**Background**

A builder of palletizing cells for food and packaging plants needs a floor-mounted robot arm. It lifts cases off a conveyor and stacks them on pallets around it. People do this work now, and the weight and pace injure them. The arm sells from a catalogue in the middle price range; purchase price counts, but so do lost shifts.

**Goals**

- Carry 80 kg, gripper included, with its centre up to 300 mm below the tool face.
- Reach 2,061 mm from the swing axis with the tool face level and looking down.
- At 1.5 m from the swing axis, work with the tool face anywhere from 0.3 to 1.5 m above the floor.
- Serve pallets all round, through a full turn.
- Keep cases of 600 × 400 mm upright, and tip them by 10° at a sloping infeed 0.8 m high.
- Swing at 170°/s and turn the load at 350°/s.
- Stack eight cases a minute, two shifts a day.
- Return to a position within ±0.5 mm.

**Constraints**

- 600 arms a year.
- At most 650 kg, for the floors and forklifts of existing plants.
- Existing floor plates, measured from the swing axis: M20 threads at (±192.5, ±120) and (±160, ±192.5) mm, and two Ø16 dowels at (156, 156) and (−156, −156).
- Tool face to ISO 9409-1-80-6-M8.
- A separate cabinet holds up to six 200 V servo amplifiers and the stop circuit.
- Supply the gripper from the base with two air lines at 0.5 MPa and at least 12 signal cores.
- Joint positions must survive a power cut.
- If control fails at full speed, load and reach, the swinging, lifting and reaching motions must be stopped mechanically.
- Indoor use at 0 to 40 °C, with dust and splashes; IP54.

---

**What full reach does to the shoulder**

The load must stay upright, turn about its own vertical axis and tip by 10°. A parallel-link arm keeps the flange level with rods and saves a motor, but it cannot tip the load. A sixth axis, rolling the forearm, adds mass at the far end for a motion nobody asked for. I choose five driven axes in series: swing, shoulder, elbow, pitch and twist.

The shoulder stands 145 mm ahead of the swing axis and 540 mm above the floor. The lower arm is 870 mm long. The forearm runs 1,025 mm to the wrist, on an axis 210 mm above the elbow, so the wrist motors can sit over the elbow's reducer. Elbow to wrist is √(1,025² + 210²) = 1,046 mm, and the reach is 145 + 870 + 1,046 = 2,061 mm.

At full stretch the load and an estimated 27 kg of wrist give 107 × 9.81 × 1.916 = 2.01 kN m at the shoulder. Forearm, elbow and lower arm, estimated at 28, 86 and 85 kg, add about 0.40, 0.73 and 0.35. The total is 3.5 kN m. A 28.4 N m motor through 156 to 1 at 80 % efficiency gives 3.54 kN m, and the reducer is rated at 3.72. A balancer would relieve this joint, but it adds pivots and a strut to maintain. I leave it out for now, so the shoulder has almost no holding margin at full reach, and that stays open. Peak torque, 8.86 kN m, does the accelerating.

The elbow holds 107 × 9.81 × 1.046 + 28 × 9.81 × 0.6 = 1.26 kN m against 1.43 rated, from an 11.5 N m motor and the same ratio.

This settles the materials. The base, turning head and lower arm are ductile iron, because they set the stiffness and weigh little on the joints. From the elbow outward the castings are aluminium A356. An aluminium lower arm of the same section would bend more than twice as far.

**Two drives for a wrist that must stay light**

The simple wrist carries its own motors, 8 kg each. Moving both from the elbow to the wrist adds 16 × 9.81 × 1.046 = 164 N m, which takes the elbow to its rating and the shoulder past it. So both sit above the elbow. One drives a Ø42 hollow shaft, the other a Ø22 shaft inside it. Bevel gears turn the corner at the wrist, and the twist drive continues through two transfer gears and a second bevel pair. Flat cycloidal reducers of 66 and 36 to 1 come last, so the gear play ahead of them is divided.

The pitch drive is rated at 408 N m. With the load's centre 475 mm below the pitch axis, that accelerates it at 408 / (80 × 0.475) = 10.7 m/s². For twist, an 80 kg case of 600 × 400 mm has 3.5 kg m², and 206 N m brings it to 350°/s in about 0.1 s. Pitching also turns the twist train, so the controller must correct for it.

The forearm is a cored tube. At the elbow's peak torque the force at the wrist is 3,580 / 1.046 = 3.4 kN. Where the tube is Ø94 outside and Ø72 inside, 455 mm from the wrist, that gives about 29 MPa against a yield of 210. I estimate that a crash into the stops brings three times that, still under half of yield. Stiffness and casting set the 11 mm wall there, not these loads. Fatigue where the ribs run out is still to be worked out.

**A full turn with the cables through the middle**

A harness wound round the outside needs a large free loop for 360°. I run it through the swing axis instead, inside a steel tube of 70 mm bore. This calls for a hollow 47 to 1 reducer and a motor standing 150 mm off-centre, with a pair of 81 and 35 teeth. The leads fill 36 % of the grommets' bore and twist over a metre or more.

Peak swing torque is 6.1 kN m. At full reach the moving inertia is about 650 kg m², so the arm accelerates at 9.4 rad/s² and makes a half turn in about 1.4 s. The tilting moment on the reducer, near 3.9 kN m at rest, puts 4 × 3.9 / (16 × 0.326) = 3 kN on the worst of its sixteen M12 screws.

A fixed stop would take about 20° out of the turn: stop and dog together are 76 mm wide at a radius of 215. I use a loose lever that the head's dog pushes over, so the head completes its turn before the lever meets a cast block. An overrun carries 650 × 2.97² / 2 = 2.9 kJ, plus the rotor's share. The 25 mm S355 lever is to absorb it by bending, and is then renewed with its pin. Its 30 mm width yields at 355 × 25 × 30² / 4 = 2.0 kN m, so that takes a bend of over 80°; it isn't shown to get there untorn. Shoulder and elbow meet elastomer pads 1° beyond their limits. The shoulder's must take about 2.6 kJ; crushed by 28 mm, that is a mean force of 93 kN. These pads are also single-use.

Beyond the head, the harness is clamped to brackets on the lower arm, with loops at shoulder and elbow. It ends at the motors on the elbow housing, so no motor cable runs along the forearm.

**Making 600 a year**

Sand casting suits the base, the links and their covers, nine pieces in all: patterns are affordable at this volume, and cores form the hollow sections. It asks for draft, 3 mm of stock on machined faces and even walls. The head's rim bosses and swing motor pad are thick places, and I want the first casting cut open there.

Brackets are 5 mm S235, laser-cut and bent; gaskets are die-cut nitrile. Gears are turned and hobbed, the bevels milled. The swing pair runs at 14.6 m/s, so it is helical, in tempered 42CrMo4 and finish-hobbed last, with no quench afterwards to distort it. The wrist gears are case-hardened 16MnCr5 with unground flanks. I give each mesh 0.12 mm of backlash and accept more noise than ground teeth would make. Motors, reducers, bearings, seals and connectors are bought.

**Putting it together**

The base takes the harness first, while it is open on top; then the stop lever, the swing reducer and the head with its cable tube. Shoulder reducer, motors and lower arm follow. Elbow and forearm are built as units; the shafts enter the forearm from behind, and their bevel gears through its nose. The wrist goes on next, then the wrist motors, brackets and the rest of the harness. Each grease chamber has a port at both ends for flushing. Absolute encoders keep their counts on a battery behind the connector plate. A second socket takes the fresh pack before the old one leaves.

**Check against the brief**

- **Load and reach:** 2,061 mm is met. Holding 80 kg there is to be tested: on estimated masses it takes 3.50 of the 3.54 kN m, before harness and grease. This is the arm's weakest point. About 5 kg more at the elbow uses the margin up, so before release the shoulder needs a stronger motor and reducer, or the balancer. With the load's centre 300 mm down, a swing at full speed and reach asks 80 × 18.1 × 0.475 = 690 N m of the pitch drive, above its 408 rated but below its 1,000 peak; that too is to be tested.
- **Stack height:** met. At 1.5 m out, full stretch puts the tool face 1,720 mm up, and at 300 mm the lower arm leans 42° forward and the forearm points 54° down, inside their 135° and 160°.
- **Full turn and tipping:** met, with ±180° of swing and ±125° of pitch; a 10° tip at the 0.8 m infeed takes at most 102°.
- **Speeds:** the motors need 3,080 rpm for swing and 3,850 for twist, and are wound for 4,500. Loaded speed is to be tested.
- **Eight cases a minute, two shifts:** to be tested. Two half turns take 2.8 of the 7.5 s; shoulder motor heat is the question. Its rms torque over the cycle and the reducers' life have to be worked out first.
- **±0.5 mm:** to be tested. The swing pair's play gives 0.08 mm at full reach and the twist gears' about 0.17 mm at a case corner, before the reducers' own.
- **Mass:** met, 550 kg in the model against 650 allowed.
- **Floor plate, tool face and cabinet:** met, with holes at (±192.5, ±120) and (±160, ±192.5) mm, two Ø16 dowels, six M8 on Ø80, and five amplifiers used.
- **Gripper supply:** missed in part. Two air lines and 17 cores end on top of the elbow housing; the user must run them on to the gripper. I won't release the arm until both hoses and the signal lead run on to the tool flange, their loop at the wrist has passed a test over the whole range of pitch and twist, and the shoulder is shown to hold the extra weight. The model still lacks this run of hoses and lead from the elbow housing to the flange.
- **Positions after a power cut:** met while the battery is kept fresh; 4 Ah at 0.5 mA lasts 8,000 hours.
- **Overrun:** buffers are fitted on the three motions named, and are to be tested. Before that, the lever's bend must be calculated, and the lever thickened if it would tear. The shoulder's pads are rated for 2.6 kJ, no more than the estimate, and need a larger size. Pitch and twist have none and rely on control.
- **IP54 and 0 to 40 °C:** to be tested. The drain pipe leaves a 1 mm gap all round in the base's wall, which must get a seal.
- **Price:** not costed.

design.py (build123d, millimetres) builds the pieces and their assembly, and ends with product, the parts list, where each made piece names the folder of its shop programs. Part 1 of 5:

FILE: design.py
import math
from bisect import bisect
from functools import cache
from itertools import accumulate, zip_longest
from typing import NamedTuple

from build123d import *

# ---------------------------------------------------------------- axes
SHOULDER_X, SHOULDER_Z = 145, 540
ARM_L = 870
FORE_L, FORE_Z = 1025, 210
FLANGE_DROP = 175  # pitch axis to the tool face
SWING_AT, SHOULDER_AT, FORE_AT = -90, -40, -40  # as drawn: from the base's front, from upright, from level
SWING_RANGE, SHOULDER_RANGE, TWIST_RANGE = (-180, 180), (-90, 135), (-360, 360)
ELBOW_RANGE = (-160, 35)  # the controller counts these from level; the joint has the same 195 degrees between its links, from the fold on
PITCH_RANGE = (-125, 125)  # the joint's travel against the forearm; in work the controller keeps the flange within 15 degrees of plumb

# Each link has its own frame; y is the same in all of them.
FLOOR = Location()
SHOULDER = Pos(SHOULDER_X, 0, SHOULDER_Z)
ARM = SHOULDER * Rot(0, SHOULDER_AT, 0)
FORE = Pos((ARM * Pos(0, 0, ARM_L)).position) * Rot(0, -FORE_AT, 0)
TUBE = FORE * Pos(0, 0, FORE_Z)  # on the forearm's axis
NOSE = TUBE * Pos(FORE_L, 0, 0)  # at the wrist centre, turning with the forearm
WRIST = Pos(NOSE.position)

# ---------------------------------------------------------------- shop sizes
STOCK = 3  # on machined faces of castings
DRAFT = 1.5
PLAY = 0.03
GRIP = 0.01  # by which a seat is tight on a bearing's ring
SLIDE = 0.02  # off the ground seat of a keyed gear, which goes on and comes off by hand
LEAD = 0.8  # lead-in chamfer of a seat
BREAK = 0.5  # chamfer on turned pieces
SHEET, BEND_R = 5, 5
PITCH = {3: 0.5, 4: 0.7, 5: 0.8, 6: 1, 8: 1.25, 10: 1.5, 12: 1.75, 16: 2, 20: 2.5}
CLEAR = {3: 3.4, 4: 4.5, 5: 5.5, 6: 6.6, 8: 9, 10: 11, 12: 13.5, 16: 17.5, 20: 22}
COUNTERBORE = {4: 8, 5: 10, 6: 11, 8: 15, 10: 18, 12: 20, 16: 26}
CAP_HEAD = {3: (5.5, 2.5), 4: (7, 3), 5: (8.5, 4), 6: (10, 5), 8: (13, 6), 10: (16, 8), 12: (18, 10), 16: (24, 14)}  # ISO 4762: head, key
KEY_CHAMFER = 0.3
CIRCLIP = {15: (14.3, 1, 3.6, 2.2, 1.7, 3.4, 3.4), 35: (33, 1.5, 5.6, 3.9, 2.5, 4.6, 4.6)}  # DIN 471 by shaft: groove, thickness, lug, back, plier hole, lug width, gap
BORE_CIRCLIP = (58, 2, 6.8, 5, 2.5, 8)  # DIN 472 for a bore of 55: groove, thickness, lug, back, plier hole, gap
SCREW_WASHER = {6: (12, 1.6, 13), 10: (20, 2, 21)}  # ISO 10644, captive under the heads that bear on aluminium: outside, thickness, counterbore
BEARINGS = {"6902": (15, 28, 7), "6002": (15, 32, 9), "6907": (35, 55, 10), "6809": (45, 58, 7)}
SHIM, WHEEL_SHIM, SEAT_SHIM = (15, 21, 1), (35, 45, 1), (45, 54.9, 1)  # DIN 988
SEAL_TAPER = 20  # degrees, where a shaft enters a lip seal
MARK_D, MARK_DEEP, PITCH_MARK_X = 3, 2, 5  # zero marks: a pair of dots that face each other across a joint
WEEP_D = 8
OVERRUN = 1  # degrees from the controller's limits to the shoulder's and the elbow's stop pads
DOWEL_D, DOWEL_L = 8, 24
DOWEL_SLOT = (DOWEL_D + 0.04, 10)  # width (E9), length: for a dowel that only clocks a piece, which a spigot or another dowel locates
PLUG_D, PLUG_PITCH, PLUG_L = 10, 1, 8  # DIN 906 grease plug
O_CORD = 3
GASKET_T, GASKET_GAP = 1.5, 1.2  # flat gaskets as cut, and as the screws draw them down


class Key(NamedTuple):
    """A DIN 6885 parallel key on its shaft."""
    shaft: int
    w: int
    h: int
    in_shaft: float
    in_hub: float


SMALL_KEY, LOW_KEY = Key(15, 5, 5, 3, 2.3), Key(35, 6, 4, 2.5, 1.6)  # the low form leaves a hollow shaft its wall
MOTOR_KEYS = {22: Key(22, 6, 6, 3.5, 2.8), 35: Key(35, 10, 8, 5, 3.3)}

# ---------------------------------------------------------------- base
FOOT_HALF, FOOT_T, FOOT_RELIEF = 210, 30, 4
LOBE_AT, LOBE_R = 156, 73
ANCHOR_D, ANCHOR_WIDE, ANCHOR_NARROW, ANCHOR_NEAR = 20, 192.5, 160, 120  # eight holes for M20, 385 and 320 across
LEVEL_AT, LEVEL_L = (197, 186), 40  # jacking screws
FOOT_DOWEL = (16, 18)  # two pins in the floor plate locate the base
BASE_HALF, BASE_R, BASE_TOP, BASE_WALL = 184, 135, 221, 15
DECK_Z, DECK_R, DECK_T = 225, 176, 38
BOX_HALF, BOX_Y, BOX_TOP = 142, -383, 225
MOUTH_HALF, MOUTH_Z = 120, (36, 204)
PLATE_W, PLATE_Z = 278, (15, 225)
PLATE_SCREWS = [(x, z) for x in (-130, 0, 130) for z in (25, 120, 215) if x or z != 120]
# The lever is the swing's buffer: an overrun bends its tip round a stop block, and the lever and its pin are then renewed.
PIVOT_Y, LEVER_Z, LEVER_T, LEVER_L, LEVER_W, LEVER_HUB, LEVER_SWING = -349, 228, 25, 150, 30, 42, 20
PIN_D, PIN_DEEP, PIN_CAP = 22, 14, 5
STOP_Y, STOP_OUT, STOP_TOP = (-288, -250), 108, 255
STRIP_X, STRIP_Y = 121, (-366, -306)
SWITCH_HOLES, BLANKED = ((17, 15), (-90, -265)), [(-70, -272), (-58, -276)]  # threads for an overrun switch on the left stop block; two are closed by screws
POWER_AT, SIGNAL_AT, USER_AT, LID_AT = (82, 84), (11, 78), (-63, 80), (-68, 138)  # on the connector plate
POWER_SIZE, SIGNAL_SIZE = (46, 86, 30), (34, 54, 24)  # hood width, height, depth
POWER_ROWS = {"swing": (0, -21), "shoulder": (0, 0), "elbow": (0, 17), "pitch": (-8, 29), "twist": (8, 29)}  # where each lead leaves the power connector
USER_D, USER_SQUARE, USER_SCREWS = 32, 44, 34
LID_SIZE, LID_SCREWS, LID_HOLE = (58, 42, 10), (48, 32), 22
BLANK_AT, BLANK_SIZE, BLANK_SCREWS = (-74, 185), (46, 42, 2), (32, 32)  # over a spare hole of the lid's size
AIR_AT, AIR_D = [(60, 176), (102, 176)], 16.66  # G 3/8
BOARD_AT, BOARD_SIZE, BOARD_SCREWS, BOARD_LIFT = (6, 168), (64, 46, 1.6), (55, 37), 7
BOARD_PLUGS = [(-18, -9), (-18, 9), (18, 0)]  # battery, spare battery, encoders
BATTERY_AT, BATTERY_SIZE, BATTERY_SCREWS, BATTERY_EAR = (BLANK_AT[0], 181), (30, 42, 18), 40, 2
EARTH_LUG, EARTH_Y, EARTH_AT = (-104, 54), -353, (44, 48)  # earth screws in the base and on the connector plate
TERMINAL_W, TERMINAL_T, TERMINAL_L, TERMINAL_TUBE, EARTH_WASHER = 9.5, 1.7, 23, 5.5, (5.1, 10.2, 1)
BASE_CLAMP_Y, BASE_CLAMP_Z, BASE_CLAMP_PAD = -115, 34, (124, 40)  # the harness's fixed end
DRAIN_Z, DRAIN_X, DRAIN_PIPE_D = 172, (-192, -143), 14  # the swing reducer's lower grease port, piped out through the wall

# ---------------------------------------------------------------- swing joint and head
SWING_CASE_D, SWING_FLANGE_D, SWING_FLANGE_T, SWING_CASE_PCD, SWING_BOTTOM = 300, 348, 20, 326, 165
SWING_CARRIER_D, SWING_PILOT_D, SWING_PCD, SWING_FACE = 276, 224, 252, 272
TUCKED_ANGLES, WELL_ANGLES, LUG_ANGLES, OPEN_ANGLES = (40, 49), (84, 142), range(164, 225, 12), (58, 68, *range(236, 333, 24), *range(320, 247, -24))  # head screws beside the pedestal, under the swing motor, beside the rear stop lug, and in the open
TUCKED_FACE = (103, 122, 100, 20)  # their spot face: x, y, diameter, height
SWING_RATIO, SWING_MODULE, SWING_TEETH, SWING_PINION_TEETH, SWING_CENTRES = 47, 2.5, 81, 35, 150
SWING_HELIX = -math.degrees(math.acos(SWING_MODULE * (SWING_TEETH + SWING_PINION_TEETH) / (2 * SWING_CENTRES)))  # left-handed on the gear, right-handed on the pinion
SWING_BACKLASH = 0.1  # off each of the two
SWING_GEAR_Z, SWING_GEAR_T, SWING_GEAR_BORE, SWING_GEAR_PCD = 284, 18, 94, 114
SWING_MOTOR_ANGLE, SWING_MOTOR_Z = 113, 380
WELL_PORT = (-134, 328)  # x, z of the swing's upper grease port, in the wall of the pinion's well
SWING_MOTOR_XY = (SWING_CENTRES * math.cos(math.radians(SWING_MOTOR_ANGLE)), SWING_CENTRES * math.sin(math.radians(SWING_MOTOR_ANGLE)))
CABLE_TUBE_D, CABLE_TUBE_BORE, CABLE_TUBE_COLLAR, CABLE_TUBE_END, TUBE_SEAT_Z, CABLE_TUBE_TOP = 80, 70, 86, 160, 321, 343
CABLE_TUBE_TIP, CABLE_TUBE_GUIDE = 75, 81  # the reducer's bore centres the tube before its tip meets the seal
GROMMET_BORE, GROMMET_BARB = 66, 0.5  # the leads fill 36 % of the bore
BARB_GROOVE = (26, 4, 0.8)  # in the tube, for each grommet: from the end, width, depth
RIM_R, RIM_Z, RIM_UNDER, RIM_HOLES_R, RING_Z, DOME_Z = 235, 300, 269, 216, 315, 335
RIM_ANGLES, BOSS_ANGLE = (255, 270, 285, 330), 315
# Three M16 swivel hoist rings lift the folded robot by its head, under a spreader: two on the rim, the second in a dog thread, and one behind the top lug. Each takes 220 kg at most
EYE_D, EYE_SEAT, EYE_ANGLES, TOP_EYE_Y = 16, 36, (165, 255), 50
SHIPPING_D, SHIPPING_W = 12, 34  # threads for the bracket that locks the folded arm to the head, and their lugs
HEAD_SHIPPING, ELBOW_SHIPPING = [(184, -28, 34), (214, -52, 34)], (146, -78, 24)  # from the joint's axis, angle, thickness
SKIRT_R, SKIRT_Z = (178, 190), 229
DOG_HALF = 22
BLOCK_X, BLOCK_Y, BLOCK_Z, BLOCK_SIZE, BLOCK_SCREWS = 107, -218, 292, (40, 60, 12), 24
BOSS_TOP, BOSS_UNDER = 316, 8  # of the blocks' bosses
HOUSING_R, HOUSING_Y, SHOULDER_MOTOR_Y = 170, (-26, 45), 75
TOP_LUG = (143, 218, 742)  # from x, to x, top
PEDESTAL = [(296, 62, 208, -62, 104, 44), (318, 72, 218, -40, 82, 34), (350, 72, 240, -27, 62, 24), (400, 58, 276, -23, 47, 18), (470, 40, 296, -20, 38, 14)]  # z, x0, x1, y0, y1, corner
POST_SCREWS = [(-176, -112), (-144, -124)]
SHOULDER_THROAT, ELBOW_THROAT = 76, 58  # bored with the reducer's seat; the motor's pilot is set true to it
LEAD_CLIPS_Z, SWING_CLIP_X, SHOULDER_CLIP_Y, CLIP_TILT = 367, -120, 100, 10  # on the swing motor's pad
P_CLIP = (25, 15, 1, 1.8, 21, 28)  # bundle, width, band, liner, to the screw, to the end


class Stop(NamedTuple):
    """A dog on the lower arm, the two gusseted lugs that it meets on the next link, and the pads between them."""
    r: float  # to the pads' axes
    y: float
    pad: tuple  # diameter, height, thread, stud
    dog_at: float
    wide: float  # of the dog
    lean: float  # of its two faces, against its middle
    base: float  # from each face to the joint's axis, along the pad
    gusset: float  # how far behind its face a lug has drawn back onto the ring
    root: tuple  # where the dog has run into hub and arm: radius, y
    rib: tuple  # across the inside of the arm, behind the dog: thickness, y of its edge

    @property
    def face(self):
        """From a lug's face to the joint's axis, along the pad."""
        return self.base + self.pad[1]


# An overrun at full speed, load and reach, with the fall on the way, brings 2.6 kJ to the shoulder and 0.7 kJ to the elbow. It crushes a pad to half its height, with 130 and 42 kN; the pad is then renewed.
SHOULDER_STOP = Stop(200, -28, (56, 56, 16, 16), 76, 50, 0, 25, 70, (146, -102), (24, -140))
ELBOW_STOP = Stop(148, -104, (34, 50, 12, 10), -83, 48, 17, -25, 58, (108, -152), (14, -186))
SHOULDER_LUGS = [(228, 100), (202, 138), (125, 94)], [(228, 102, 10), (56, 158)]  # the back of the front and the rear lug, as the dog sees it: outward, ahead
ELBOW_LUGS = [(165, 36, 6), (151, 69, 12), (86, 82)], [(165, 78), (100, 82)]


class Reducer(NamedTuple):
    """A solid two-stage cycloidal reducer on a y axis; its carrier looks toward -y."""
    ratio: int
    flange_d: float
    flange_y: tuple
    pcd: float
    screws: int
    body_d: float
    carrier_d: float
    face_y: float
    hub_d: float
    stem_d: float


SHOULDER_REDUCER = Reducer(156, 316, (-24, -2), 298, 16, 280, 250, -125, 60, 36)
ELBOW_REDUCER = Reducer(156, 244, (-108, -88), 226, 12, 204, 184, -155, 40, 26)
SHOULDER_SEAL, ELBOW_SEAL, TUBE_SEAL = (60, 80, 8), (40, 62, 7), (CABLE_TUBE_D, 100, 10)
SHAFT_SEAL, INNER_SEAL, CHEEK_SEAL = (42, 52, 7), (17, 26, 6), (45, 58, 7)
SHOULDER_SEAL_Y, ELBOW_SEAL_Y = 34, -53


class Motor(NamedTuple):
    """An AC servo motor: flange face at z = 0, shaft toward +z, sockets toward +x."""
    square: float
    pilot: float
    pcd: float
    screw: int
    flange_t: float
    ends: tuple  # where stator, brake and encoder end
    shaft_d: int
    shaft_l: float
    collar_l: float
    tap: int
    plug: tuple  # of its power lead: thread, body
    lead_d: float


MAIN_MOTOR = Motor(180, 114.3, 200, 12, 18, (160, 215, 260), 35, 79, 26, 12, (50, 58), 20)
ELBOW_MOTOR = Motor(130, 110, 145, 8, 12, (150, 192, 235), 22, 58, 18, 8, (35, 42), 13)
WRIST_MOTOR = Motor(130, 110, 145, 8, 12, (104, 142, 187), 22, 58, 18, 8, (22, 34), 11)
ENCODER_PLUG, ENCODER_LEAD_D, TOOL_LEAD_D = (16, 24), 6, 8

# ---------------------------------------------------------------- lower arm
ARM_WALL = 10
ARM_ROWS = [  # along the arm, inner and outer face (toward -y), rear and front edge, fullness, parting
    (20, 44, 166, -144, 144, 4, 0), (100, 44, 208, -136, 132, 4, 0), (170, 62, 230, -124, 110, 4.5, 0), (250, 92, 237, -108, 94, 5, 0),
    (350, 122, 248, -102, 84, 5, 0), (450, 144, 260, -104, 80, 5, 0), (580, 148, 264, -115, 80, 5, 0), (700, 143, 260, -136, 90, 5, 0),
    (770, 130, 248, -134, 102, 4.5, 0), (830, 122, 210, -119, 110, 4, 0), (865, 120, 176, -110, 110, 4, 0)]
HUB_R, HUB_Y, HUB_FACE, HUB_RECESS_R = 158, (-174, -28), -162, 128
HUB_CLUSTERS, HUB_SMALL_R, HUB_SMALL_STEP, HUB_LARGE_R, HUB_LARGE_STEP = (-30, 90, 210), 113, 13, 85, 19
HUB_EARS_R, HUB_EARS = 143, (0, -60, -120, 180)
TOP_R, TOP_Y, TOP_FLAT_R = 122, (-185, -112), 104
TOP_POCKET = (144, 92, 45, -53)  # in the arm's ramp, round the lower screws: width, length, corner, middle
TOP_CLUSTERS, TOP_LARGE, TOP_SMALL = (30, 150, 270), [(50, 0), (70, 0), (68, 20), (68, -20)], [(73, 40), (73, -40)]  # outward, across
BRACKET_SCREWS, SPACER = 44, (6.6, 14, 10)
LOWER_BRACKET, UPPER_BRACKET = (278, -235), (545, -260)  # screws along the arm, spot face
BRACKET_BOSS = 15  # behind each of them, slim enough to freeze with the wall
BRACKET_X, JOGGLE, JOGGLE_ANGLE = (-98, 76), 12, 25
LOWER_CLAMP, UPPER_CLAMP = (-18, 172), (-14, 462)
SLEEVE_D, CLAMP_W, CLAMP_T, CLAMP_EAR, CLAMP_SCREW = 55, 30, 2, 24, 5
TAPE_D, TAPE_L = 59, 64  # rubber tape round the sleeve, which a clamp squeezes
BOOT_D, BOOT_FOOT_D = 88, 104
TIE_W, TIE_T, TIE_BRIDGE, TIE_PAIR = 7.6, 1.6, 26, 9.4
TIE_SLOT = (6, 24)
TIE_SLOT_AT = (TIE_BRIDGE + TIE_SLOT[0]) / 2 + 0.1
TOP_EARS_R, TOP_EARS = 114, (57, 0)

# ---------------------------------------------------------------- elbow housing and forearm
RING_R, RING_Y, ELBOW_MOTOR_Y = 128, (-110, -55), -20
CASE_X, CASE_WALL, CASE_SIDE = (100, 300), 11, -136
CASE_ROWS = [  # along the forearm, below and above its axis, both sides, fullness, parting
    (97, -112, 128, -135, 135, 9, 0), (140, -112, 128, -135, 135, 9, 0), (195, -111, 126, -133, 133, 8, 0),
    (250, -108, 116, -116, 116, 4, 0), (280, -107, 109, -109, 109, 2.4, 0), (303, -107, 107, -108, 108, 2.05, 0)]
CHEEK = [(120, -25, 60), (165, 62, 60), (240, 104, 10), (240, 135), (60, 122), (-24, 131, 20), (-86, 139, 10), (-112, 112, 10), (-112, 40)]
BUTTRESS, BUTTRESS_Y = [(0, 0), (108, -62, 12), (180, 30, 120), (245, 100, 8), *CHEEK[3:5], (4, 128, 8)], -24  # behind the cheek, from the ring and the motor's pad to the gear case
BUTTRESS_ANGLES = (-15, 15, 45, 75)  # the reducer's screws that lie in wells in it
POCKET_AT, POCKET_R, POCKET_Y = (146, 72), 14, -63  # a pocket cores the buttress out; its other two corners lie round the middle two of those screws
GUSSET, GUSSET_Z = [(38, -30), (104, -30), (104, 14)], (100, 120)  # from the buttress to the gear case's rear wall
BAND_X, BAND_HALF, RIBS_Z = (269, 288), 114, (-2, 58)
BULKHEAD_X, BULKHEAD_T, WINDOW = (150, 180), 16, (204, 108)
MOTOR_FACE_X, MOTOR_PLATE, MOTOR_PAD_W, MOTOR_PAD_H = 76, (272, 168), 134, 7
SIDE_PAD, SIDE_PAD_H = 52, 3  # on the motor plate's near edge
MOTOR_PLATE_SCREWS = [(y, z) for y in (-108, -40, 40, 108) for z in (-73, 73)]
LOOP_SCREWS = [(x, z) for x in (140, 174) for z in (160, 260)]
SIDE_SCREWS = [(126, 291), (158, 291)]
REAR_SCREWS_Z, TOP_BRACKET_Y, TAIL_Y, USER_PLATE_Y = 308, (-88, -62), (-11, 11), (62, 96)
ELBOW_EYE = (134, 120)  # a thread for hoisting the housing, closed by a set screw
STANDOFFS, STANDOFF_L, LOOP_OUT = [(190, 103), (221, 39)], 70, 136
ROOT_R, ROOT_T, ROOT_PILOT, ROOT_PCD, ROOT_SCREWS = 106, 20, 130, 184, 10
NECK = (412, 79)  # where the root's barrel ends, its radius
TUBE_OUTSIDE = [(412, 69), (490, 55), (570, 47), (700, 46), (850, 44), (935, 41), (985, 41)]
TUBE_INSIDE = [(280, 52), (400, 56), (490, 43), (570, 36), (850, 33), (930, 24)]
TUBE_PADS, TUBE_PAD_Z = (604, 790), 58
NOSE_R, NOSE_Y, NOSE_FLANGE_R, NOSE_FACE, CAP_D, CAP_T = 57, (-56, 53), 75, 41, 68, 7

# ---------------------------------------------------------------- wrist trains
WRIST_MODULE, WRIST_PINION_TEETH, WRIST_GEAR_TEETH = 2, 24, 44
MOTOR_SPREAD = WRIST_MODULE * (WRIST_PINION_TEETH + WRIST_GEAR_TEETH) / 2
TRANSFER_DROP = WRIST_MODULE * WRIST_GEAR_TEETH
BACKLASH = 0.06
PINION_L, PINION_FACE, PINION_HUB = 41, 18, 36
GEAR_FACE, TRANSFER_L, TRANSFER_HUB, TRANSFER_HOLE = 14, 20, 26, 10
TWIST_GEAR_X, PITCH_GEAR_X, PITCH_HUB = 96, 121, 43
HOLLOW_D, HOLLOW_BORE, HOLLOW_SHOULDER, INNER_D, SMALL_SHOULDER, CROSS_SHOULDER = 42, 25, 39, 22, 17, 18
PITCH_COLLAR = 44  # of the pitch reducer's input shaft
WAVE_SPRING, WAVE_HIGH, WAVE_SHIM = (47, 54.6, 0.6), 2.5, (45, 54.9, 0.5)  # behind the hollow shaft's rear bearing; 5 high when free


class Mitre(NamedTuple):
    """A straight mitre gear with stub teeth; the apex is at the origin and the gear lies under it."""
    module: float
    teeth: int
    face: float
    key: Key
    front: float
    back: float
    hub: float
    outside: float  # the tips are turned down to this, to pass the bore that the gear goes in by


PITCH_MITRE = Mitre(2.5, 25, 8, LOW_KEY, 30, 52, PITCH_HUB, 64)
TWIST_MITRE = Mitre(2.5, 17, 10, SMALL_KEY, 15, 29, 26, 43)  # turns inside the pitch pair; 950 MPa on the flanks at the drive's peak, 1500 at twice the brake's torque
PITCH_RATIO, TWIST_RATIO = 66, 36
PITCH_FLANGE_D, PITCH_FLANGE_T, PITCH_PILOT, PITCH_CASE_PCD, PITCH_BODY_D, PITCH_FACE, PITCH_OUT_D = 146, 12, 80, 134, 120, -106, 112
TWIST_FLANGE_D, TWIST_FLANGE_T, TWIST_PILOT, TWIST_CASE_PCD, TWIST_BODY_D, TWIST_OUT_D = 132, 8, 106, 120, 102, 94
SLEEVE_TIP, SLEEVE_SEAT, SLEEVE_WAIST, SLEEVE_FLANGE, SLEEVE_FLANGE_T, SLEEVE_PCD = 41.5, 48, 28, 70, 5, 59

# ---------------------------------------------------------------- wrist
FORK_R, FORK_BORE, FORK_Y = 98, 150, (-94, -58)
CHEEK_R, CHEEK_Y, CHAMBER_R, CHAMBER_Y = 60, (55, 95), 49, 65
BOX_R, BOX_WALL, BARREL_R, BARREL_Z, BARREL_ROOF = 29.5, 6, 67, -150, -116
BARREL_LIP, BARREL_RELIEF = 11, 105  # the cast lip behind the pilot is milled out over its whole depth, to pass the twist reducer's body
SLEEVE_FLOORS = (CHEEK_Y[0] - 7, TWIST_MITRE.back + SHIM[2])  # of the upper and the lower seat; the lower runs on as far as its sleeve reaches, to clear it of the cast wall
GREASE_Z, POCKET_PORT = -130, (34, -86)  # the passage to the transfer gears, and the port at the lower mitre gears
DISC_RIM, DISC_FACE, DISC_BOSS_R, DISC_OUTER_PCD, DISC_INNER_PCD = -106, -122, 60, 174, 96
DISC_SUNK, DISC_TAPS = (4.5, 7.5), (109, 15)  # outer and inner counterbores; circle and angle of the two small threads
COVER_T, COVER_SCREW_R = 7, 54.5
TOOL_D, TOOL_T, TOOL_MOUNT_PCD = 108, 14, 66
TOOL_SPIGOT, TOOL_SPIGOT_L, TOOL_PILOT, TOOL_PCD = 100, 8, 50, 80  # tool face after ISO 9409-1-80-6-M8


# ================================================================ sketches and solids that recur
WAY = {"+X": (1, 0, 0), "-X": (-1, 0, 0), "+Y": (0, 1, 0), "-Y": (0, -1, 0), "+Z": (0, 0, 1), "-Z": (0, 0, -1)}


def facing(side, at=(0, 0, 0), x=None):
    """A plane through at that looks toward side."""
    return Plane(origin=at, x_dir=WAY[x or ("+Y" if side[1] == "X" else "+X")], z_dir=WAY[side])


def on(side, level, points):
    """Points (y, z), (x, z) or (x, y) on the face that lies at level across side."""
    return [{"X": (level, u, v), "Y": (u, level, v), "Z": (u, v, level)}[side[1]] for u, v in points]


def spigot(d):
    """The radius that slides into a seat of d."""
    return (d - PLAY) / 2


def taper(large, small):
    """The length of a seal's lead-in between two diameters."""
    return round((large - small) / 2 / math.tan(math.radians(SEAL_TAPER)), 1)


def polar(r, angles, centre=(0, 0)):
    return [(centre[0] + r * math.cos(math.radians(a)), centre[1] + r * math.sin(math.radians(a))) for a in angles]


def bolt_circle(pcd, count, start=0, centre=(0, 0)):
    return polar(pcd / 2, [start + 360 * k / count for k in range(count)], centre)


def grid(size, centre=(0, 0)):
    return [(centre[0] + u * size[0] / 2, centre[1] + v * size[1] / 2) for u, v in ((-1, -1), (1, -1), (1, 1), (-1, 1))]


def oblong(u0, u1, v0, v1, r=0):
    return [(u0, v0, r), (u1, v0, r), (u1, v1, r), (u0, v1, r)]


def centred(w, h, r=0, centre=(0, 0)):
    return [(*p, r) for p in grid((w, h), centre)]


def outline(points):
    """A face in XY through corners (x, y) or (x, y, radius)."""
    clockwise = sum(a[0] * b[1] - a[1] * b[0] for a, b in zip(points, [*points[1:], points[0]])) < 0
    points = points[::-1] if clockwise else points
    corners, runs = [Vector(p[0], p[1]) for p in points], []
    for k, (p, here) in enumerate(zip(points, corners)):
        a, b = (corners[k - 1] - here).normalized(), (corners[(k + 1) % len(corners)] - here).normalized()
        r, half = p[2] if len(p) > 2 else 0, math.radians(a.get_angle(b)) / 2
        runs.append([here + a * (r / math.tan(half)), here + (a + b).normalized() * (r / math.sin(half) - r), here + b * (r / math.tan(half))] if r else [here])
    edges = []
    for run, following in zip(runs, runs[1:] + runs[:1]):
        edges += [Edge.make_three_point_arc(*run)] if len(run) > 1 else []
        edges += [Edge.make_line(run[-1], following[0])] if (run[-1] - following[0]).length > 1e-6 else []
    return Face(Wire(edges))


def disc(d, centre=(0, 0)):
    return Face(Wire.make_circle(d / 2, Plane(origin=centre)))


def turned(section, side="+Z", at=(0, 0, 0)):
    """A section of (radius, height) or (radius, height, fillet), revolved about side through at."""
    return facing(side, at).location * Solid.revolve(Plane.XZ * outline(section), 360, Axis.Z)


def rod(d, low, high, side="+Z", at=(0, 0, 0)):
    return facing(side, at).location * Solid.make_cylinder(d / 2, high - low, Plane.XY.offset(low))


def pad(sketch, plane, height, draft=DRAFT, edge=0):
    """A drafted pad that stands on plane, with its far edge rounded."""
    face = sketch if isinstance(sketch, Face) else outline(sketch)
    solid = Solid.extrude_taper(face, (0, 0, height), draft) if draft else Solid.extrude(face, (0, 0, height))
    return plane.location * (solid.fillet(edge, solid.faces().sort_by(Axis.Z)[-1].edges()) if edge else solid)


def toward_y(level):
    """Sketch plane (x, -z) that looks toward +y."""
    return facing("+Y", (0, level, 0))


def toward_viewer(level):
    """Sketch plane (x, z) that looks toward -y."""
    return facing("-Y", (0, level, 0))


def flipped(points):
    return [(p[0], -p[1], *p[2:]) for p in points]


def steps(lands, inside=False, chamfer=BREAK):
    """One flank of a turned section from lands (diameter, from, to) in rising order, its outer corners chamfered."""
    way, points = -1 if inside else 1, []
    for k, (d, low, high) in enumerate(lands):
        for z, other, inward in ((low, k - 1, 1), (high, k + 1, -1)):
            proud = not 0 <= other < len(lands) or way * (d - lands[other][0]) > 2 * chamfer
            corner = [(d / 2 - way * chamfer, z), (d / 2, z + inward * chamfer)] if proud and d and chamfer else [(d / 2, z)]
            points += corner[::inward]
    return points


class Round(NamedTuple):
    """A turned piece along z: its two flanks as (radius, z) in rising order, circlip grooves (shaft, from), and grooves in its bore (diameter, from, width)."""
    outside: list
    inside: list = ()
    grooves: list = ()
    recesses: list = ()

    def sketch(self):
        inside = self.inside or [(0, self.outside[0][1]), (0, self.outside[-1][1])]
        face = outline(list(dict.fromkeys([*self.outside, *inside[::-1]])))
        for d, z in self.grooves:
            face -= outline(oblong(CIRCLIP[d][0] / 2, d / 2 + 1, z, z + CIRCLIP[d][1] + 0.1))
        for d, z, width in self.recesses:
            face -= outline(oblong(0, d / 2, z, z + width))
        return Plane.XZ * face


# ---------------------------------------------------------------- machined features, listed once for the model and the programs
class Seat(NamedTuple):
    """A round face or bore, cut from side: at is the middle of its floor, high the metal over it, inner what is open or stays."""
    name: str
    side: str
    at: tuple
    d: float
    high: float
    inner: float = 0
    fit: str = ""  # "bore" or "spigot": that flank locates a part, and has a lead-in; a "plain bore" lies deep, behind a wider one that guides its part

    def solids(self):
        r, inner, top = self.d / 2, self.inner / 2, self.high
        outer_lip = [(r, top - LEAD), (r + LEAD, top), (r + LEAD, top + 0.2)] if self.fit == "bore" else [(r, top + 0.2)]
        inner_lip = [(inner - LEAD, top + 0.2), (inner - LEAD, top), (inner, top - LEAD)] if self.fit == "spigot" else [(inner, top + 0.2)]
        return [turned([(inner, 0), (r, 0), *outer_lip, *inner_lip], self.side, self.at)]


class Flat(NamedTuple):
    """An open face at level across side, between two corners, with high of metal over it."""
    name: str
    side: str
    level: float
    corners: tuple
    high: float

    def solids(self):
        plane = facing(self.side, on(self.side, self.level, [(0, 0)])[0])
        a, b = (plane.to_local_coords(Vector(p)) for p in on(self.side, self.level, self.corners))
        return [pad(oblong(a.X, b.X, a.Y, b.Y), plane, self.high, 0)]


class Holes(NamedTuple):
    """Holes from side, their mouths at level. kind: "drill", "ream" or "tap"; sink: counterbore (d, depth); above: metal over the mouth."""
    name: str
    side: str
    level: float
    points: list
    d: float
    depth: float
    kind: str = "drill"
    through: bool = False
    sink: tuple = ()
    above: float = 0
    pitch: float = 0
    frame: Location = FLOOR  # slants them
    point: float = 0  # the drill's cone, where it shows

    @property
    def lead(self):
        return self.pitch or PITCH[self.d]

    @property
    def core(self):
        return round((self.d - self.lead) * 10 + 0.01) / 10

    @property
    def drilled(self):
        return self.depth + (0 if self.through or self.kind == "drill" else 1 if self.kind == "ream" else 1.5 * self.lead + 0.5)

    def solids(self):
        top, section = self.above + 0.2, [(0, -self.drilled - self.point)]
        if self.drilled > self.depth:
            r = self.core / 2 if self.kind == "tap" else self.d / 2 - 0.1
            section += [(r, -self.drilled), (r, -self.depth)]
        section += [(self.d / 2, -self.depth)]
        section += [(self.d / 2, -self.sink[1]), (self.sink[0] / 2, -self.sink[1]), (self.sink[0] / 2, top)] if self.sink else [(self.d / 2, top)]
        return [self.frame * turned([*dict.fromkeys(section), (0, top)], self.side, p) for p in on(self.side, self.level, self.points)]

    def threads(self):
        mouths = [Vector(p) for p in on(self.side, self.level, self.points)]
        return [{"male": False, "d": self.d, "pitch": self.lead, "from": list(p), "to": list(p - Vector(WAY[self.side]) * self.depth)} for p in mouths]


class Keyseat(NamedTuple):
    """An end-milled keyway on the +x side of a shaft along z."""
    key: Key
    middle: float
    length: float

    def solids(self):
        shaft, w, _, deep, _ = self.key
        return [pad(centred(w, self.length, w / 2), facing("+X", (shaft / 2 - deep, 0, self.middle)), deep + 5, 0)]


class DowelSlot(NamedTuple):
    """A blind slot along z, cut from side; its mouth lies about point, at level."""
    name: str
    side: str
    level: float
    point: tuple
    depth: float

    def solids(self):
        (w, length), mouth = DOWEL_SLOT, facing(self.side, on(self.side, self.level, [self.point])[0])
        return [pad(centred(w, length, w / 2), mouth.offset(-self.depth), self.depth + 0.2, 0)]


class Scallop(NamedTuple):
    """A spot face that looks up under an overhang: a disc cutter of d comes in along -y as far as at."""
    name: str
    at: tuple
    d: float
    high: float
    side: str = "+Z"

    def solids(self):
        r = self.d / 2
        return [pad([(-r, -r, r - 0.01), (r, -r, r - 0.01), (r, self.d), (-r, self.d)], facing("+Z", self.at), self.high, 0)]


def tapped(name, side, level, points, d, engaged, **more):
    """Blind threads for screws that go engaged deep."""
    return Holes(name, side, level, points, d, math.ceil(engaged + 1.5 * PITCH[d] + 0.5), "tap", **more)


def cleared(name, side, level, points, d, thick, sunk=None, above=0):
    """Clearance holes, counterbored sunk deep."""
    return Holes(name, side, level, points, CLEAR[d], thick, through=True, sink=() if sunk is None else (COUNTERBORE[d], sunk), above=above)


def cleared_for_washers(name, side, level, points, d, thick, sunk, above=0):
    return cleared(name, side, level, points, d, thick, sunk, above)._replace(sink=(SCREW_WASHER[d][2], sunk))


def zero_mark(side, level, point):
    return Holes("zero mark", side, level, [point], MARK_D, MARK_DEEP, above=1, point=0.3 * MARK_D)


def grease_port(side, level, point, thick, above=1):
    return Holes("grease port", side, level, [point], PLUG_D, thick, "tap", True, (COUNTERBORE[10], 1), above, PLUG_PITCH)


def machine(cuts):
    """Takes the features off the part that is being built."""
    for cut in cuts:
        add(cut.solids(), mode=Mode.SUBTRACT, clean=False)


def keyway(key, low, high):
    return pad(oblong(0, key.shaft / 2 + key.in_hub, -key.w / 2, key.w / 2), Plane.XY.offset(low - 1), high - low + 2, 0)


def stop_dog(stop, ring_face):
    """The dog on +x. It reaches over the next link's ring, and a web ties it to the hub."""
    half, (hub, foot) = stop.pad[0] / 2, stop.root
    corners = [(hub, foot), (stop.r + 1.4 * half, foot), (stop.r + half, stop.y + half, half - 2), (stop.r - half + 2, stop.y + half, 8), (stop.r - half + 2, ring_face - 5, 4), (hub, ring_face - 5)]
    seat = oblong(stop.r - 2 * half, stop.r + 2 * half, stop.y - half - 3, stop.y + 2 * half, 3)
    seats = [Rot(0, -way * stop.lean, 0) * Solid.extrude(Plane.XY.offset(way * stop.base) * outline(seat), (0, 0, way * stop.wide)) for way in (-1, 1)]
    return pad(corners, Plane.XY.offset(-stop.wide / 2), stop.wide, 0) - seats


def stop_rib(stop):
    """The rib behind the dog, which leads its load into both flanks of the arm."""
    thick, edge = stop.rib
    return pad(centred(300, thick, 0, (0, stop.r * math.sin(math.radians(stop.dog_at)))), toward_viewer(0), -edge, 0, 4)


def stop_ends(stop, angles, frame=FLOOR, overrun=OVERRUN):
    """Where the dog's leading face points as the pad is met, and the way that it came. angles: the dog's at the lower and the upper end of its range."""
    return [(frame * Rot(0, -angle - way * (overrun + stop.lean), 0), way) for angle, way in zip(angles, (-1, 1))]


def pad_places(stop, ends, on_dog=False):
    """Where the pads stand on their lugs, or on the dog itself."""
    return [dog * facing("+Z" if (way > 0) == on_dog else "-Z", (stop.r, stop.y, way * (stop.base if on_dog else stop.face))).location for dog, way in ends]


def stop_lug(stop, end, back, ring_r, ring_y):
    """A wedge that stands on the ring's whole width, with a gusset beside the pad, and ends round under the pad."""
    (dog, way), half, face = end, stop.pad[0] / 2, stop.face
    near, far, inner, outer = stop.y - half, ring_y[1] - 9, stop.r - half, stop.r + half
    wedge = pad([(u, way * t, *r) for u, t, *r in [(stop.r / 2, face / 4), (ring_r - 8, face / 4), (inner - 3, face, 3), (outer, face), *back]], toward_viewer(far), far - near, 0)
    plan = pad([(0, near), (outer, near, half - 0.5), (outer, stop.y + 1.2 * half, half), (inner, far + 4), (0, far + 4)], Plane.XY.offset(-stop.r), 2 * stop.r, 0)
    side = pad([(y, way * t, *r) for y, t, *r in [(ring_y[0] + 6, 0), (near - 1, face - 4), (near - 1, face + half, half), (ring_y[0] + 12, face + stop.gusset), (far + 2, face + stop.gusset), (far + 2, 0)]], facing("+X"), 2 * stop.r, 0)
    return dog * ((wedge & plan & side) - [rod(2 * ring_r + 6, near - 1, ring_y[0], "+Y"), rod(2 * ring_r - 12, near - 1, far + 1, "+Y")])


def stop_way(stop, ends):
    """The room that dog and pad need before each lug."""
    half = stop.pad[0] / 2
    across = outline(oblong(stop.r / 2, stop.r + 2.4 * half, stop.y - 2 * half, stop.y + half + 4))
    return [dog * Pos(0, 0, way * stop.face) * Solid.extrude(across, (0, 0, -way * 1.2 * stop.r)) for dog, way in ends]


def pad_thread(stop, place):
    return tapped("stop pad thread", "+Z", 0, [(0, 0)], *stop.pad[2:], frame=place)


def shipping_lug(r, angle, thick, back):
    return Rot(0, -angle, 0) * pad(oblong(r - SHIPPING_W, r + SHIPPING_W / 2, -SHIPPING_W / 2, SHIPPING_W / 2, 10), toward_viewer(back), thick, 0, 3)


def shipping_thread(r, angle, thick, back, frame=FLOOR):
    return Holes("shipping thread", "+Y", back, polar(r, [angle]), SHIPPING_D, thick, "tap", True, frame=frame)


# ---------------------------------------------------------------- lofted castings
def section(x, y0, y1, z0, z1, n, mid):
    """The outline across X at x. n: 2 an ellipse, 6 nearly square. Both halves lean in from mid by the draft."""
    y, half, edges = (y0 + y1) / 2, (y1 - y0) / 2, []
    for high in (z1 - mid, z0 - mid):
        lean = math.tan(math.radians(DRAFT)) * abs(high)
        turns = [k * math.pi / 400 for k in range(401)]
        rise = [abs(math.sin(t)) ** (2 / n) if 0 < k < 400 else 0 for k, t in enumerate(turns)]
        fine = [Vector(x, y + (half - lean * r) * math.copysign(abs(math.cos(t)) ** (2 / n), math.cos(t)), mid + high * r) for t, r in zip(turns, rise)]
        run = [0, *accumulate((b - a).length for a, b in zip(fine, fine[1:]))]
        spots = [(bisect(run, s := run[-1] * k / 16) - 1, s) for k in range(1, 16)]
        points = [fine[0], *(fine[i] + (fine[i + 1] - fine[i]) * ((s - run[i]) / (run[i + 1] - run[i])) for i, s in spots), fine[-1]]
        ways = [Vector(0, -lean, way * high).normalized() * (run[-1] / 16) for way in (1, -1)]
        edges.append(Edge.make_spline(points, ways, parameters=list(range(17)), scale=False))
    return Wire(edges)


def even(rows, count):
    """Rows at even steps, on curves that pass through the given ones and never overshoot them."""
    gaps = [b[0] - a[0] for a, b in zip(rows, rows[1:])]
    rates = [[(v - u) / h for u, v in zip(a, b)] for a, b, h in zip(rows, rows[1:], gaps)]
    slopes = [rates[0], *([2 * p * q / (p + q) if p * q > 0 else 0 for p, q in zip(a, b)] for a, b in zip(rates, rates[1:])), rates[-1]]
    out = []
    for i in range(count):
        s, k = i * sum(gaps) / (count - 1), 0
        while k < len(gaps) - 1 and s > gaps[k]:
            s, k = s - gaps[k], k + 1
        t, h = s / gaps[k], gaps[k]
        out.append([(1 + 2 * t) * (1 - t) ** 2 * a + t * (1 - t) ** 2 * h * p + t * t * (3 - 2 * t) * b + t * t * (t - 1) * h * q for a, b, p, q in zip(rows[k], rows[k + 1], slopes[k], slopes[k + 1])])
    return out


def body(rows, at, wall=0, count=18):
    """A smooth solid along at's X through rows (x, y0, y1, z0, z1, n, mid); with wall, the room inside it."""
    return Solid.make_loft([at * section(x, y0 + wall, y1 - wall, z0 + wall, z1 - wall, n, mid) for x, y0, y1, z0, z1, n, mid in even(rows, count)])


# ---------------------------------------------------------------- bent sheet
class Sheet:
    """Sheet with parallel bends. path: corners (along, up) or (along, up, radius) of its underside in plane's x and z, the first leg lying flat.
    A place on it is (leg, along, across): along is the path's own coordinate on a level or upright leg, and the distance from its start on a slanted one."""

    def __init__(self, plane, path, span=(0, 0), t=SHEET):
        self.plane, self.path, self.span, self.t = plane, path, span, t
        self.headings = [math.degrees(math.atan2(b[1] - a[1], b[0] - a[0])) for a, b in zip(path, path[1:])]
        self.starts, self.bends = [path[0][0]], []
        for k, (before, after) in enumerate(zip(self.headings, self.headings[1:]), 1):
            angle, r = (after - before + 180) % 360 - 180, path[k][2] if len(path[k]) > 2 else min(t, BEND_R)
            factor = 0.38 if r <= t else 0.43 if r <= 3 * t else 0.5
            setback, allowance = (r + t * (angle > 0)) * math.tan(math.radians(abs(angle)) / 2), math.radians(abs(angle)) * (r + factor * t)
            begin = self.starts[-1] + math.dist(path[k - 1][:2], path[k][:2]) - setback
            self.bends.append((begin, allowance, angle, r, factor))
            self.starts.append(begin + allowance - setback)

    def spot(self, leg, along, across, *more):
        heading, start = round(self.headings[leg], 6), self.path[leg]
        run = {0: along - start[0], 180: start[0] - along, 90: along - start[1], -90: start[1] - along}.get(heading, along)
        return (self.starts[leg] + run, across, *more)

    def cut(self, edge, holes=(), windows=(), taps=()):
        """Sets the blank: its edge, round holes (leg, along, across, d), windows (lists of corners) and tapped holes on level legs."""
        self.edge, self.holes, self.taps = ([self.spot(*p) for p in places] for places in (edge, holes, taps))
        self.windows = [[self.spot(*p) for p in window] for window in windows]
        return self

    def tapped(self):
        """Its tapped holes, as they lie after bending."""
        side, groups = next(s for s, v in WAY.items() if self.plane.z_dir == Vector(v)), []
        for x, y, d in self.taps:
            mouth = list((self.places()[sum(x > bend[0] for bend in self.bends)] * Pos(x, y, self.t)).position)
            groups.append(Holes("threads", side, mouth.pop("XYZ".index(side[1])), [mouth], d, self.t, "tap", True))
        return groups

    def blank(self, taps=True):
        openings = [disc(d, (x, y)) for x, y, d in self.holes + self.taps * taps] + [outline(w) for w in self.windows]
        return outline(self.edge).cut(*openings) if openings else outline(self.edge)

    def places(self):
        """Where each leg of the blank comes to lie."""
        places = [self.plane.location]
        for begin, allowance, angle, r, _ in self.bends:
            z = self.t + r if angle > 0 else -r
            places.append(places[-1] * Pos(begin, 0, z) * Rot(0, -angle, 0) * Pos(-begin - allowance, 0, -z))
        return places

    def solids(self):
        zones = [outline(oblong(begin, begin + allowance, self.span[0] - 0.5, self.span[1] + 0.5)) for begin, allowance, *_ in self.bends]
        legs, places, solids = (self.blank().cut(*zones) if zones else self.blank()).faces(), self.places(), []
        seeds = [self.bends[0][0] - 0.3, *(begin + allowance + 0.3 for begin, allowance, *_ in self.bends)] if zones else [0]
        for seed, place in zip(seeds, places):
            solids.append(place * Solid.extrude(min(legs, key=lambda leg: leg.distance_to((seed, sum(self.span) / 2, 0))), (0, 0, self.t)))
        for (begin, _, angle, r, _), place in zip(self.bends, places):
            cross = Plane.YZ.offset(begin) * outline(oblong(*self.span, 0, self.t))
            solids.append(place * Solid.revolve(cross, abs(angle), Axis((begin, 0, self.t + r if angle > 0 else -r), (0, -angle, 0))))
        return solids

def hat(plane, inside, high, ear, width, t, corner, screw):
    """A strap over something inside wide and high, with a screw through each ear."""
    side, end = inside / 2, inside / 2 + t + ear
    sheet = Sheet(plane, [(-end, 0), (-side, 0), (-side, high, corner), (side, high, corner), (side, 0), (end, 0)], (-width / 2, width / 2), t)
    corners = [(0, -end, -width / 2, 3), (4, end, -width / 2, 3), (4, end, width / 2, 3), (0, -end, width / 2, 3)]
    sheet.screws = end - screw - 2
    return sheet.cut(corners, [(0, -sheet.screws, 0, CLEAR[screw]), (4, sheet.screws, 0, CLEAR[screw])])


# ---------------------------------------------------------------- gear teeth
def half_tooth(r, pitch_r, teeth, backlash=BACKLASH, helix=0):
    """Half the angle that an involute tooth of 20 degrees fills at radius r."""
    involute, pressure = lambda a: math.tan(a) - a, math.atan(math.tan(math.radians(20)) / math.cos(math.radians(helix)))
    return math.pi / (2 * teeth) - backlash / (2 * pitch_r) + involute(pressure) - involute(math.acos(min(pitch_r * math.cos(pressure) / r, 1)))


def pitch_radius(module, teeth, helix=0):
    return module * teeth / 2 / math.cos(math.radians(helix))


def helix_lead(module, teeth, helix):
    """The length in which a tooth winds once round its gear; negative for a left hand."""
    return math.pi * module * teeth / math.sin(math.radians(helix))


def spur(module, teeth, backlash, helix):
    """The outline of a gear, with a tooth on +x."""
    pitch_r, edges = pitch_radius(module, teeth, helix), []
    root, tip = pitch_r - 1.25 * module, pitch_r + (1.1 if helix else 1) * module  # helical teeth take their tips from the turned blank
    foot = max(pitch_r * math.cos(math.radians(20)), root + 0.3 * module)
    for k in range(teeth):
        at = lambda r, way, flare=0, k=k: Vector(r, 0).rotate(Axis.Z, 360 * k / teeth + way * math.degrees(half_tooth(max(r, foot), pitch_r, teeth, backlash, helix) + flare * module / r))
        rising, falling = ([at(root, way, 0.25), at(root + 0.3 * (foot - root), way, 0.085), at(foot, way), at(pitch_r, way), at(tip, way)][::-way] for way in (-1, 1))  # root fillet and flank
        edges += [Edge.make_three_point_arc(*rising[:3]), Edge.make_three_point_arc(*rising[2:]), Edge.make_line(rising[-1], falling[0]),
                  Edge.make_three_point_arc(*falling[:3]), Edge.make_three_point_arc(*falling[2:]), Edge.make_line(falling[-1], at(root, -1, 0.25, k + 1))]
    return Face(Wire(edges))


def toothed(module, teeth, low, high, backlash, helix):
    """The gear's outline drawn from low to high; its tooth stands on +x at z = 0."""
    section, twist = Plane.XY.offset(low) * spur(module, teeth, backlash, helix), helix and 360 / helix_lead(module, teeth, helix)
    if helix:
        return Solid.extrude_linear_with_rotation(section.rotate(Axis.Z, twist * low), (0, 0, low), (0, 0, high - low), twist * (high - low))
    return Solid.extrude(section, (0, 0, high - low))


MITRE_TIP, MITRE_FLANK, MITRE_ROOT = 0.8, 0.65, 1.1  # modules from the pitch cone: to the tip, to the flank's foot, to the bottom of the fully rounded root


def mitre_point(gear, height, small=False):
    """(radius, z) at height over the pitch cone, at the large or the small end of the teeth."""
    r = gear.module * gear.teeth / 2
    size = 1 - small * gear.face / (r * math.sqrt(2))
    return size * (r + height / math.sqrt(2)), size * (height / math.sqrt(2) - r)


def mitre_gap(gear):
    """The gap on +x at the large end, as flank, root and flank; all its lines run to the apex."""
    cone, flank = gear.module * gear.teeth / math.sqrt(2), []
    for height in (-MITRE_FLANK, -0.35, 0, 0.5, MITRE_TIP + 0.2):
        r, z = mitre_point(gear, height * gear.module)
        angle = math.pi / gear.teeth - math.sqrt(2) * half_tooth(cone + height * gear.module, cone, gear.teeth * math.sqrt(2))
        point = Vector(r * math.cos(angle), r * math.sin(angle), z)
        flank.append(point * (cone * math.sqrt(2) / (point.X - point.Z)))
    other, (r, z) = [Vector(p.X, -p.Y, p.Z) for p in flank], mitre_point(gear, -MITRE_ROOT * gear.module)
    return [Edge.make_spline(other[::-1]), Edge.make_three_point_arc(other[0], (r, 0, z), flank[0]), Edge.make_spline(flank)]


def mitre_blank(gear):
    tip, under = MITRE_TIP * gear.module, -MITRE_ROOT * gear.module - 0.8
    heel, toe = mitre_point(gear, under), mitre_point(gear, under, True)
    waist = min(heel[1] - 1, (heel[1] - gear.back) / 2 + 2)
    r, crown = gear.outside / 2, mitre_point(gear, tip)
    outside = [(gear.hub / 2 - BREAK, -gear.back), (gear.hub / 2, BREAK - gear.back), (gear.hub / 2, waist), (heel[0], waist), heel,
               (r, heel[1] + r - heel[0]), (r, crown[1] * r / crown[0]), mitre_point(gear, tip, True)]
    dish = [(toe[0], -gear.front)] if -gear.front < toe[1] else []
    start = toe if dish else mitre_point(gear, under + (-gear.front - toe[1]) * math.sqrt(2) * mitre_point(gear, 0)[0] / mitre_point(gear, 0, True)[0], True)
    return Round(outside, [*steps([(gear.key.shaft, -gear.back, -gear.front)], True, 0.3), *dish, start, outside[-1]])


def meshed(first, first_teeth, second, second_teeth, contact):
    """Turns the place second about its z until its teeth stand in the gaps of first at contact; also gives its turns for one of first."""
    phases, tangents = [], []
    for place, teeth in ((first, first_teeth), (second, second_teeth)):
        local = (place.inverse() * Pos(contact)).position
        phases.append(math.atan2(local.Y, local.X) * teeth / (2 * math.pi))
        tangents.append(Plane(place).z_dir.cross(Vector(contact) - place.position).normalized())
    way = round(tangents[0].dot(tangents[1]))
    return second * Rot(0, 0, (phases[1] - way * phases[0] + 0.5) % 1 * 360 / second_teeth), way * first_teeth / second_teeth


# ================================================================ base
ANCHORS = grid((2 * ANCHOR_WIDE, 2 * ANCHOR_NEAR))
LEVELLERS = grid((2 * LEVEL_AT[0], 2 * LEVEL_AT[1]))
LOBES = grid((2 * LOBE_AT, 2 * LOBE_AT))
SWING_CASE_SCREWS = bolt_circle(SWING_CASE_PCD, 16, 11.25)
CLAMP = hat(Plane.XY, TAPE_D - 3, TAPE_D - 3.5, CLAMP_EAR, CLAMP_W, CLAMP_T, SLEEVE_D / 2 - 1, CLAMP_SCREW)


def clamp_points(at):
    return [(at[0] + way * CLAMP.screws, at[1]) for way in (-1, 1)]


BASE_CUTS = [
    *[Seat("foot", "-Z", (*p, 0), 2 * LOBE_R + 6, STOCK) for p in LOBES],
    Holes("jacking threads", "-Z", 0, LEVELLERS, 12, FOOT_T, "tap", True),
    Holes("dowel holes", "-Z", 0, LOBES[::2], *FOOT_DOWEL, "ream"),
    *[Seat("jacking screw face", "+Z", (*p, FOOT_T - 1), 22, 1) for p in LEVELLERS],
    Seat("reducer face", "+Z", (0, 0, DECK_Z), 2 * DECK_R + 4, STOCK, SWING_CASE_D - 12),
    Seat("reducer pilot", "+Z", (0, 0, DECK_Z - 12), SWING_CASE_D, 12, SWING_CASE_D - 12, "bore"),
    Seat("lever seat", "+Z", (0, PIVOT_Y, LEVER_Z), LEVER_HUB + 10, STOCK),
    Holes("anchor holes", "+Z", FOOT_T, ANCHORS, CLEAR[ANCHOR_D], FOOT_T, through=True, sink=(38, 1), above=8),
    Holes("spare anchor holes", "+Z", FOOT_T, grid((2 * ANCHOR_NARROW, 2 * ANCHOR_WIDE)), CLEAR[ANCHOR_D], FOOT_T, through=True, sink=(38, 1), above=36),
    tapped("reducer threads", "+Z", DECK_Z, SWING_CASE_SCREWS, 12, 20),
    tapped("pin thread", "+Z", LEVER_Z - PIN_DEEP, [(0, PIVOT_Y)], 10, 16),
    Seat("pin seat", "+Z", (0, PIVOT_Y, LEVER_Z - PIN_DEEP), PIN_D, PIN_DEEP, fit="bore"),
    tapped("switch cover threads", "+Z", BOX_TOP + 4, [(way * STRIP_X, y) for way in (-1, 1) for y in STRIP_Y], 6, 7),
    tapped("switch threads", "+Z", STOP_TOP, grid(*SWITCH_HOLES), 4, 6),
    tapped("blanked threads", "+Z", STOP_TOP, BLANKED, 5, 8),
    Flat("connector face", "-Y", BOX_Y, ((-BOX_HALF - 2, 0), (BOX_HALF + 2, BOX_TOP + 6)), 7),
    tapped("plate threads", "-Y", BOX_Y, PLATE_SCREWS, 6, 10),
    Seat("earth face", "-Y", (EARTH_LUG[0], EARTH_Y, EARTH_LUG[1]), 26, STOCK),
    tapped("earth thread", "-Y", EARTH_Y, [EARTH_LUG], 5, 6),
    tapped("clamp threads", "+Z", BASE_CLAMP_Z, clamp_points((0, BASE_CLAMP_Y)), CLAMP_SCREW, 6),
    Holes("drain hole", "-X", -BASE_HALF, [(0, DRAIN_Z)], DRAIN_PIPE_D + 2, BASE_WALL + 4, through=True, above=1),
    zero_mark("-X", 0.5 - BASE_HALF, (0, BASE_TOP - 12)),
]


@cache
def base_outside():
    parting = Plane.XY.offset(FOOT_RELIEF)
    with BuildPart() as base:
        with BuildSketch() as foot:
            Rectangle(2 * FOOT_HALF, 2 * LOBE_AT)
            Rectangle(2 * LOBE_AT, 2 * FOOT_HALF)
            with Locations(*LOBES):
                Circle(LOBE_R)
            fillet([v for v in foot.vertices() if min(abs(v.X), abs(v.Y)) < LOBE_AT - 20], 50)
        add(pad(foot.face(), parting, FOOT_T - FOOT_RELIEF, 2, 4))
        add(pad(centred(2 * BASE_HALF + 6, 2 * BASE_HALF + 6, BASE_R), parting, BASE_TOP - FOOT_RELIEF, 1, 6))
        add(pad(oblong(-BOX_HALF, BOX_HALF, BOX_Y - 6, -100, 6), parting, BOX_TOP - FOOT_RELIEF, 1, 3))
        fillet([e for e in base.edges().filter_by_position(Axis.Z, FOOT_T - 0.01, FOOT_T + 0.01) if base.part.is_inside(e @ 0.5 + (0, 0, 0.2), 0.02)], 6)
        add(pad(disc(2 * DECK_R + 1), Plane.XY.offset(BASE_TOP - 4), DECK_Z + STOCK - BASE_TOP + 4))
        for x, y in LOBES:
            add(pad(disc(2 * LOBE_R - 4), facing("-Z", (x, y, FOOT_RELIEF)), FOOT_RELIEF + STOCK, 5))
        top = Plane.XY.offset(BOX_TOP - 2)
        add(pad(disc(LEVER_HUB + 4, (0, PIVOT_Y)), top, LEVER_Z + STOCK - BOX_TOP + 2, 5))
        slope = math.radians(LEVER_SWING)
        for way in (-1, 1):  # the lever's stop blocks; their inner faces lie along the lever
            add(pad(oblong(way * (STRIP_X - 9), way * (STRIP_X + 9), STRIP_Y[0] - 9, STRIP_Y[1] + 9, 4), top, 6, 3))
            face = [(way * ((y - PIVOT_Y) * math.tan(slope) + (LEVER_W / 2 - 0.08) / math.cos(slope)), y, 4) for y in STOP_Y]
            add(pad([*face, (way * STOP_OUT, STOP_Y[1], 5), (way * STOP_OUT, STOP_Y[0], 5)], top, STOP_TOP - BOX_TOP + 2, 1, 2))
            ramp = [(STOP_Y[0] - 52, BOX_TOP - 1), (STOP_Y[0] + 6, BOX_TOP - 1), (STOP_Y[0] + 6, STOP_TOP - 1)]
            add(pad(ramp, facing("+X", (-BOX_HALF, 0, 0)), 2 * BOX_HALF, 0) & pad(oblong(way * 51, way * 103, STOP_Y[0] - 60, STOP_Y[1]), top, 40, 2))
    return base.part


@cache
def base_room():
    inner, floor, roof = BASE_HALF - BASE_WALL, FOOT_RELIEF + BASE_WALL, BOX_TOP - 14
    with BuildPart() as room:
        hall = pad(centred(2 * inner + 4, 2 * inner + 4, BASE_R - BASE_WALL), Plane.XY.offset(floor), DECK_Z - DECK_T - floor, 1, 12)
        add(hall.fillet(10, hall.faces().sort_by(Axis.Z)[0].edges()))
        add(turned([(0, 170), (SWING_CASE_D / 2 + 2, 170), (SWING_CASE_D / 2 + 2, DECK_Z - 14), (SWING_CASE_D / 2 - STOCK, DECK_Z - 9), (SWING_CASE_D / 2 - STOCK, DECK_Z + 50), (0, DECK_Z + 50)]))
        box = pad(oblong(BASE_WALL + 3 - BOX_HALF, BOX_HALF - BASE_WALL - 3, floor + 2, roof, 12), toward_viewer(-110), -110 - BOX_Y - 20, 0, 8)
        deck = turned([(0, DECK_Z - DECK_T), (DECK_R, DECK_Z - DECK_T, 8), (DECK_R + 1, roof + 1, 8), (DECK_R + 12, roof + 1), (DECK_R + 12, DECK_Z), (0, DECK_Z)])
        add(box - deck)  # the deck keeps its thickness across the connector box, for the reducer's threads
        add(pad(oblong(-MOUTH_HALF, MOUTH_HALF, *MOUTH_Z, 10), toward_viewer(BOX_Y + 40), 90, 0))
        add(pad(disc(40), facing("-Z", (0, PIVOT_Y, BOX_TOP)), 45, 4, 8), mode=Mode.SUBTRACT)  # boss under the lever's pin
        add(pad(oblong(-BOX_HALF, EARTH_LUG[0] + 8, EARTH_LUG[1] - 8, EARTH_LUG[1] + 8, 7), toward_viewer(EARTH_Y + 17), 17 + STOCK, 0), mode=Mode.SUBTRACT)  # earth lug
        add(pad(centred(*BASE_CLAMP_PAD, 8, (0, BASE_CLAMP_Y)), Plane.XY.offset(floor - 1), BASE_CLAMP_Z - floor + 1, 3, 2), mode=Mode.SUBTRACT)  # pad for the harness clamp
    return room.part


def make_base():
    with BuildPart() as base:
        add(base_outside())
        add(base_room(), mode=Mode.SUBTRACT)
        machine(BASE_CUTS)
    return base.part


# ================================================================ turning head
SHOULDER_XZ = (SHOULDER_X, SHOULDER_Z)
RING_SCREWS = polar(SWING_PCD / 2, [*TUCKED_ANGLES, *WELL_ANGLES, *LUG_ANGLES, *OPEN_ANGLES])
SHOULDER_ENDS = stop_ends(SHOULDER_STOP, [SHOULDER_STOP.dog_at - a for a in SHOULDER_RANGE[::-1]], SHOULDER)
SHOULDER_PADS = pad_places(SHOULDER_STOP, SHOULDER_ENDS)
SWING_PAD = MAIN_MOTOR.square + 2
TOP_EYE = (sum(TOP_LUG[:2]) / 2, TOP_LUG[2] - 22)
LEAD_CLIP_HOLES = [tapped("clip thread", "-Y", SWING_MOTOR_XY[1] - SWING_PAD / 2, [(SWING_CLIP_X, LEAD_CLIPS_Z)], 6, 8),
                   tapped("clip thread", "+X", SWING_MOTOR_XY[0] + SWING_PAD / 2, [(SHOULDER_CLIP_Y, LEAD_CLIPS_Z)], 6, 8)]
BLOCK_POINTS = [(way * BLOCK_X, BLOCK_Z + dz) for way in (-1, 1) for dz in (-BLOCK_SCREWS / 2, BLOCK_SCREWS / 2)]
SHOULDER_CASE_SCREWS = bolt_circle(SHOULDER_REDUCER.pcd, SHOULDER_REDUCER.screws, 11.25)
HEAD_PORTS = [Holes("well port", "-X", WELL_PORT[0], [(SWING_MOTOR_XY[1], WELL_PORT[1])], PLUG_D, 22, "tap", True, pitch=PLUG_PITCH),
              grease_port("+Y", HOUSING_Y[1], (SHOULDER_X, SHOULDER_Z + 114), 21)]
HEAD_CUTS = [
    Seat("carrier face", "-Z", (0, 0, SWING_FACE), SWING_CARRIER_D + 6, SWING_FACE - RIM_UNDER, 210),
    Seat("carrier pilot", "-Z", (0, 0, SWING_FACE + 5), SWING_PILOT_D, 5, 210, "bore"),
    Seat("tube collar", "-Z", (0, 0, TUBE_SEAT_Z), CABLE_TUBE_COLLAR + 4, STOCK, CABLE_TUBE_BORE),
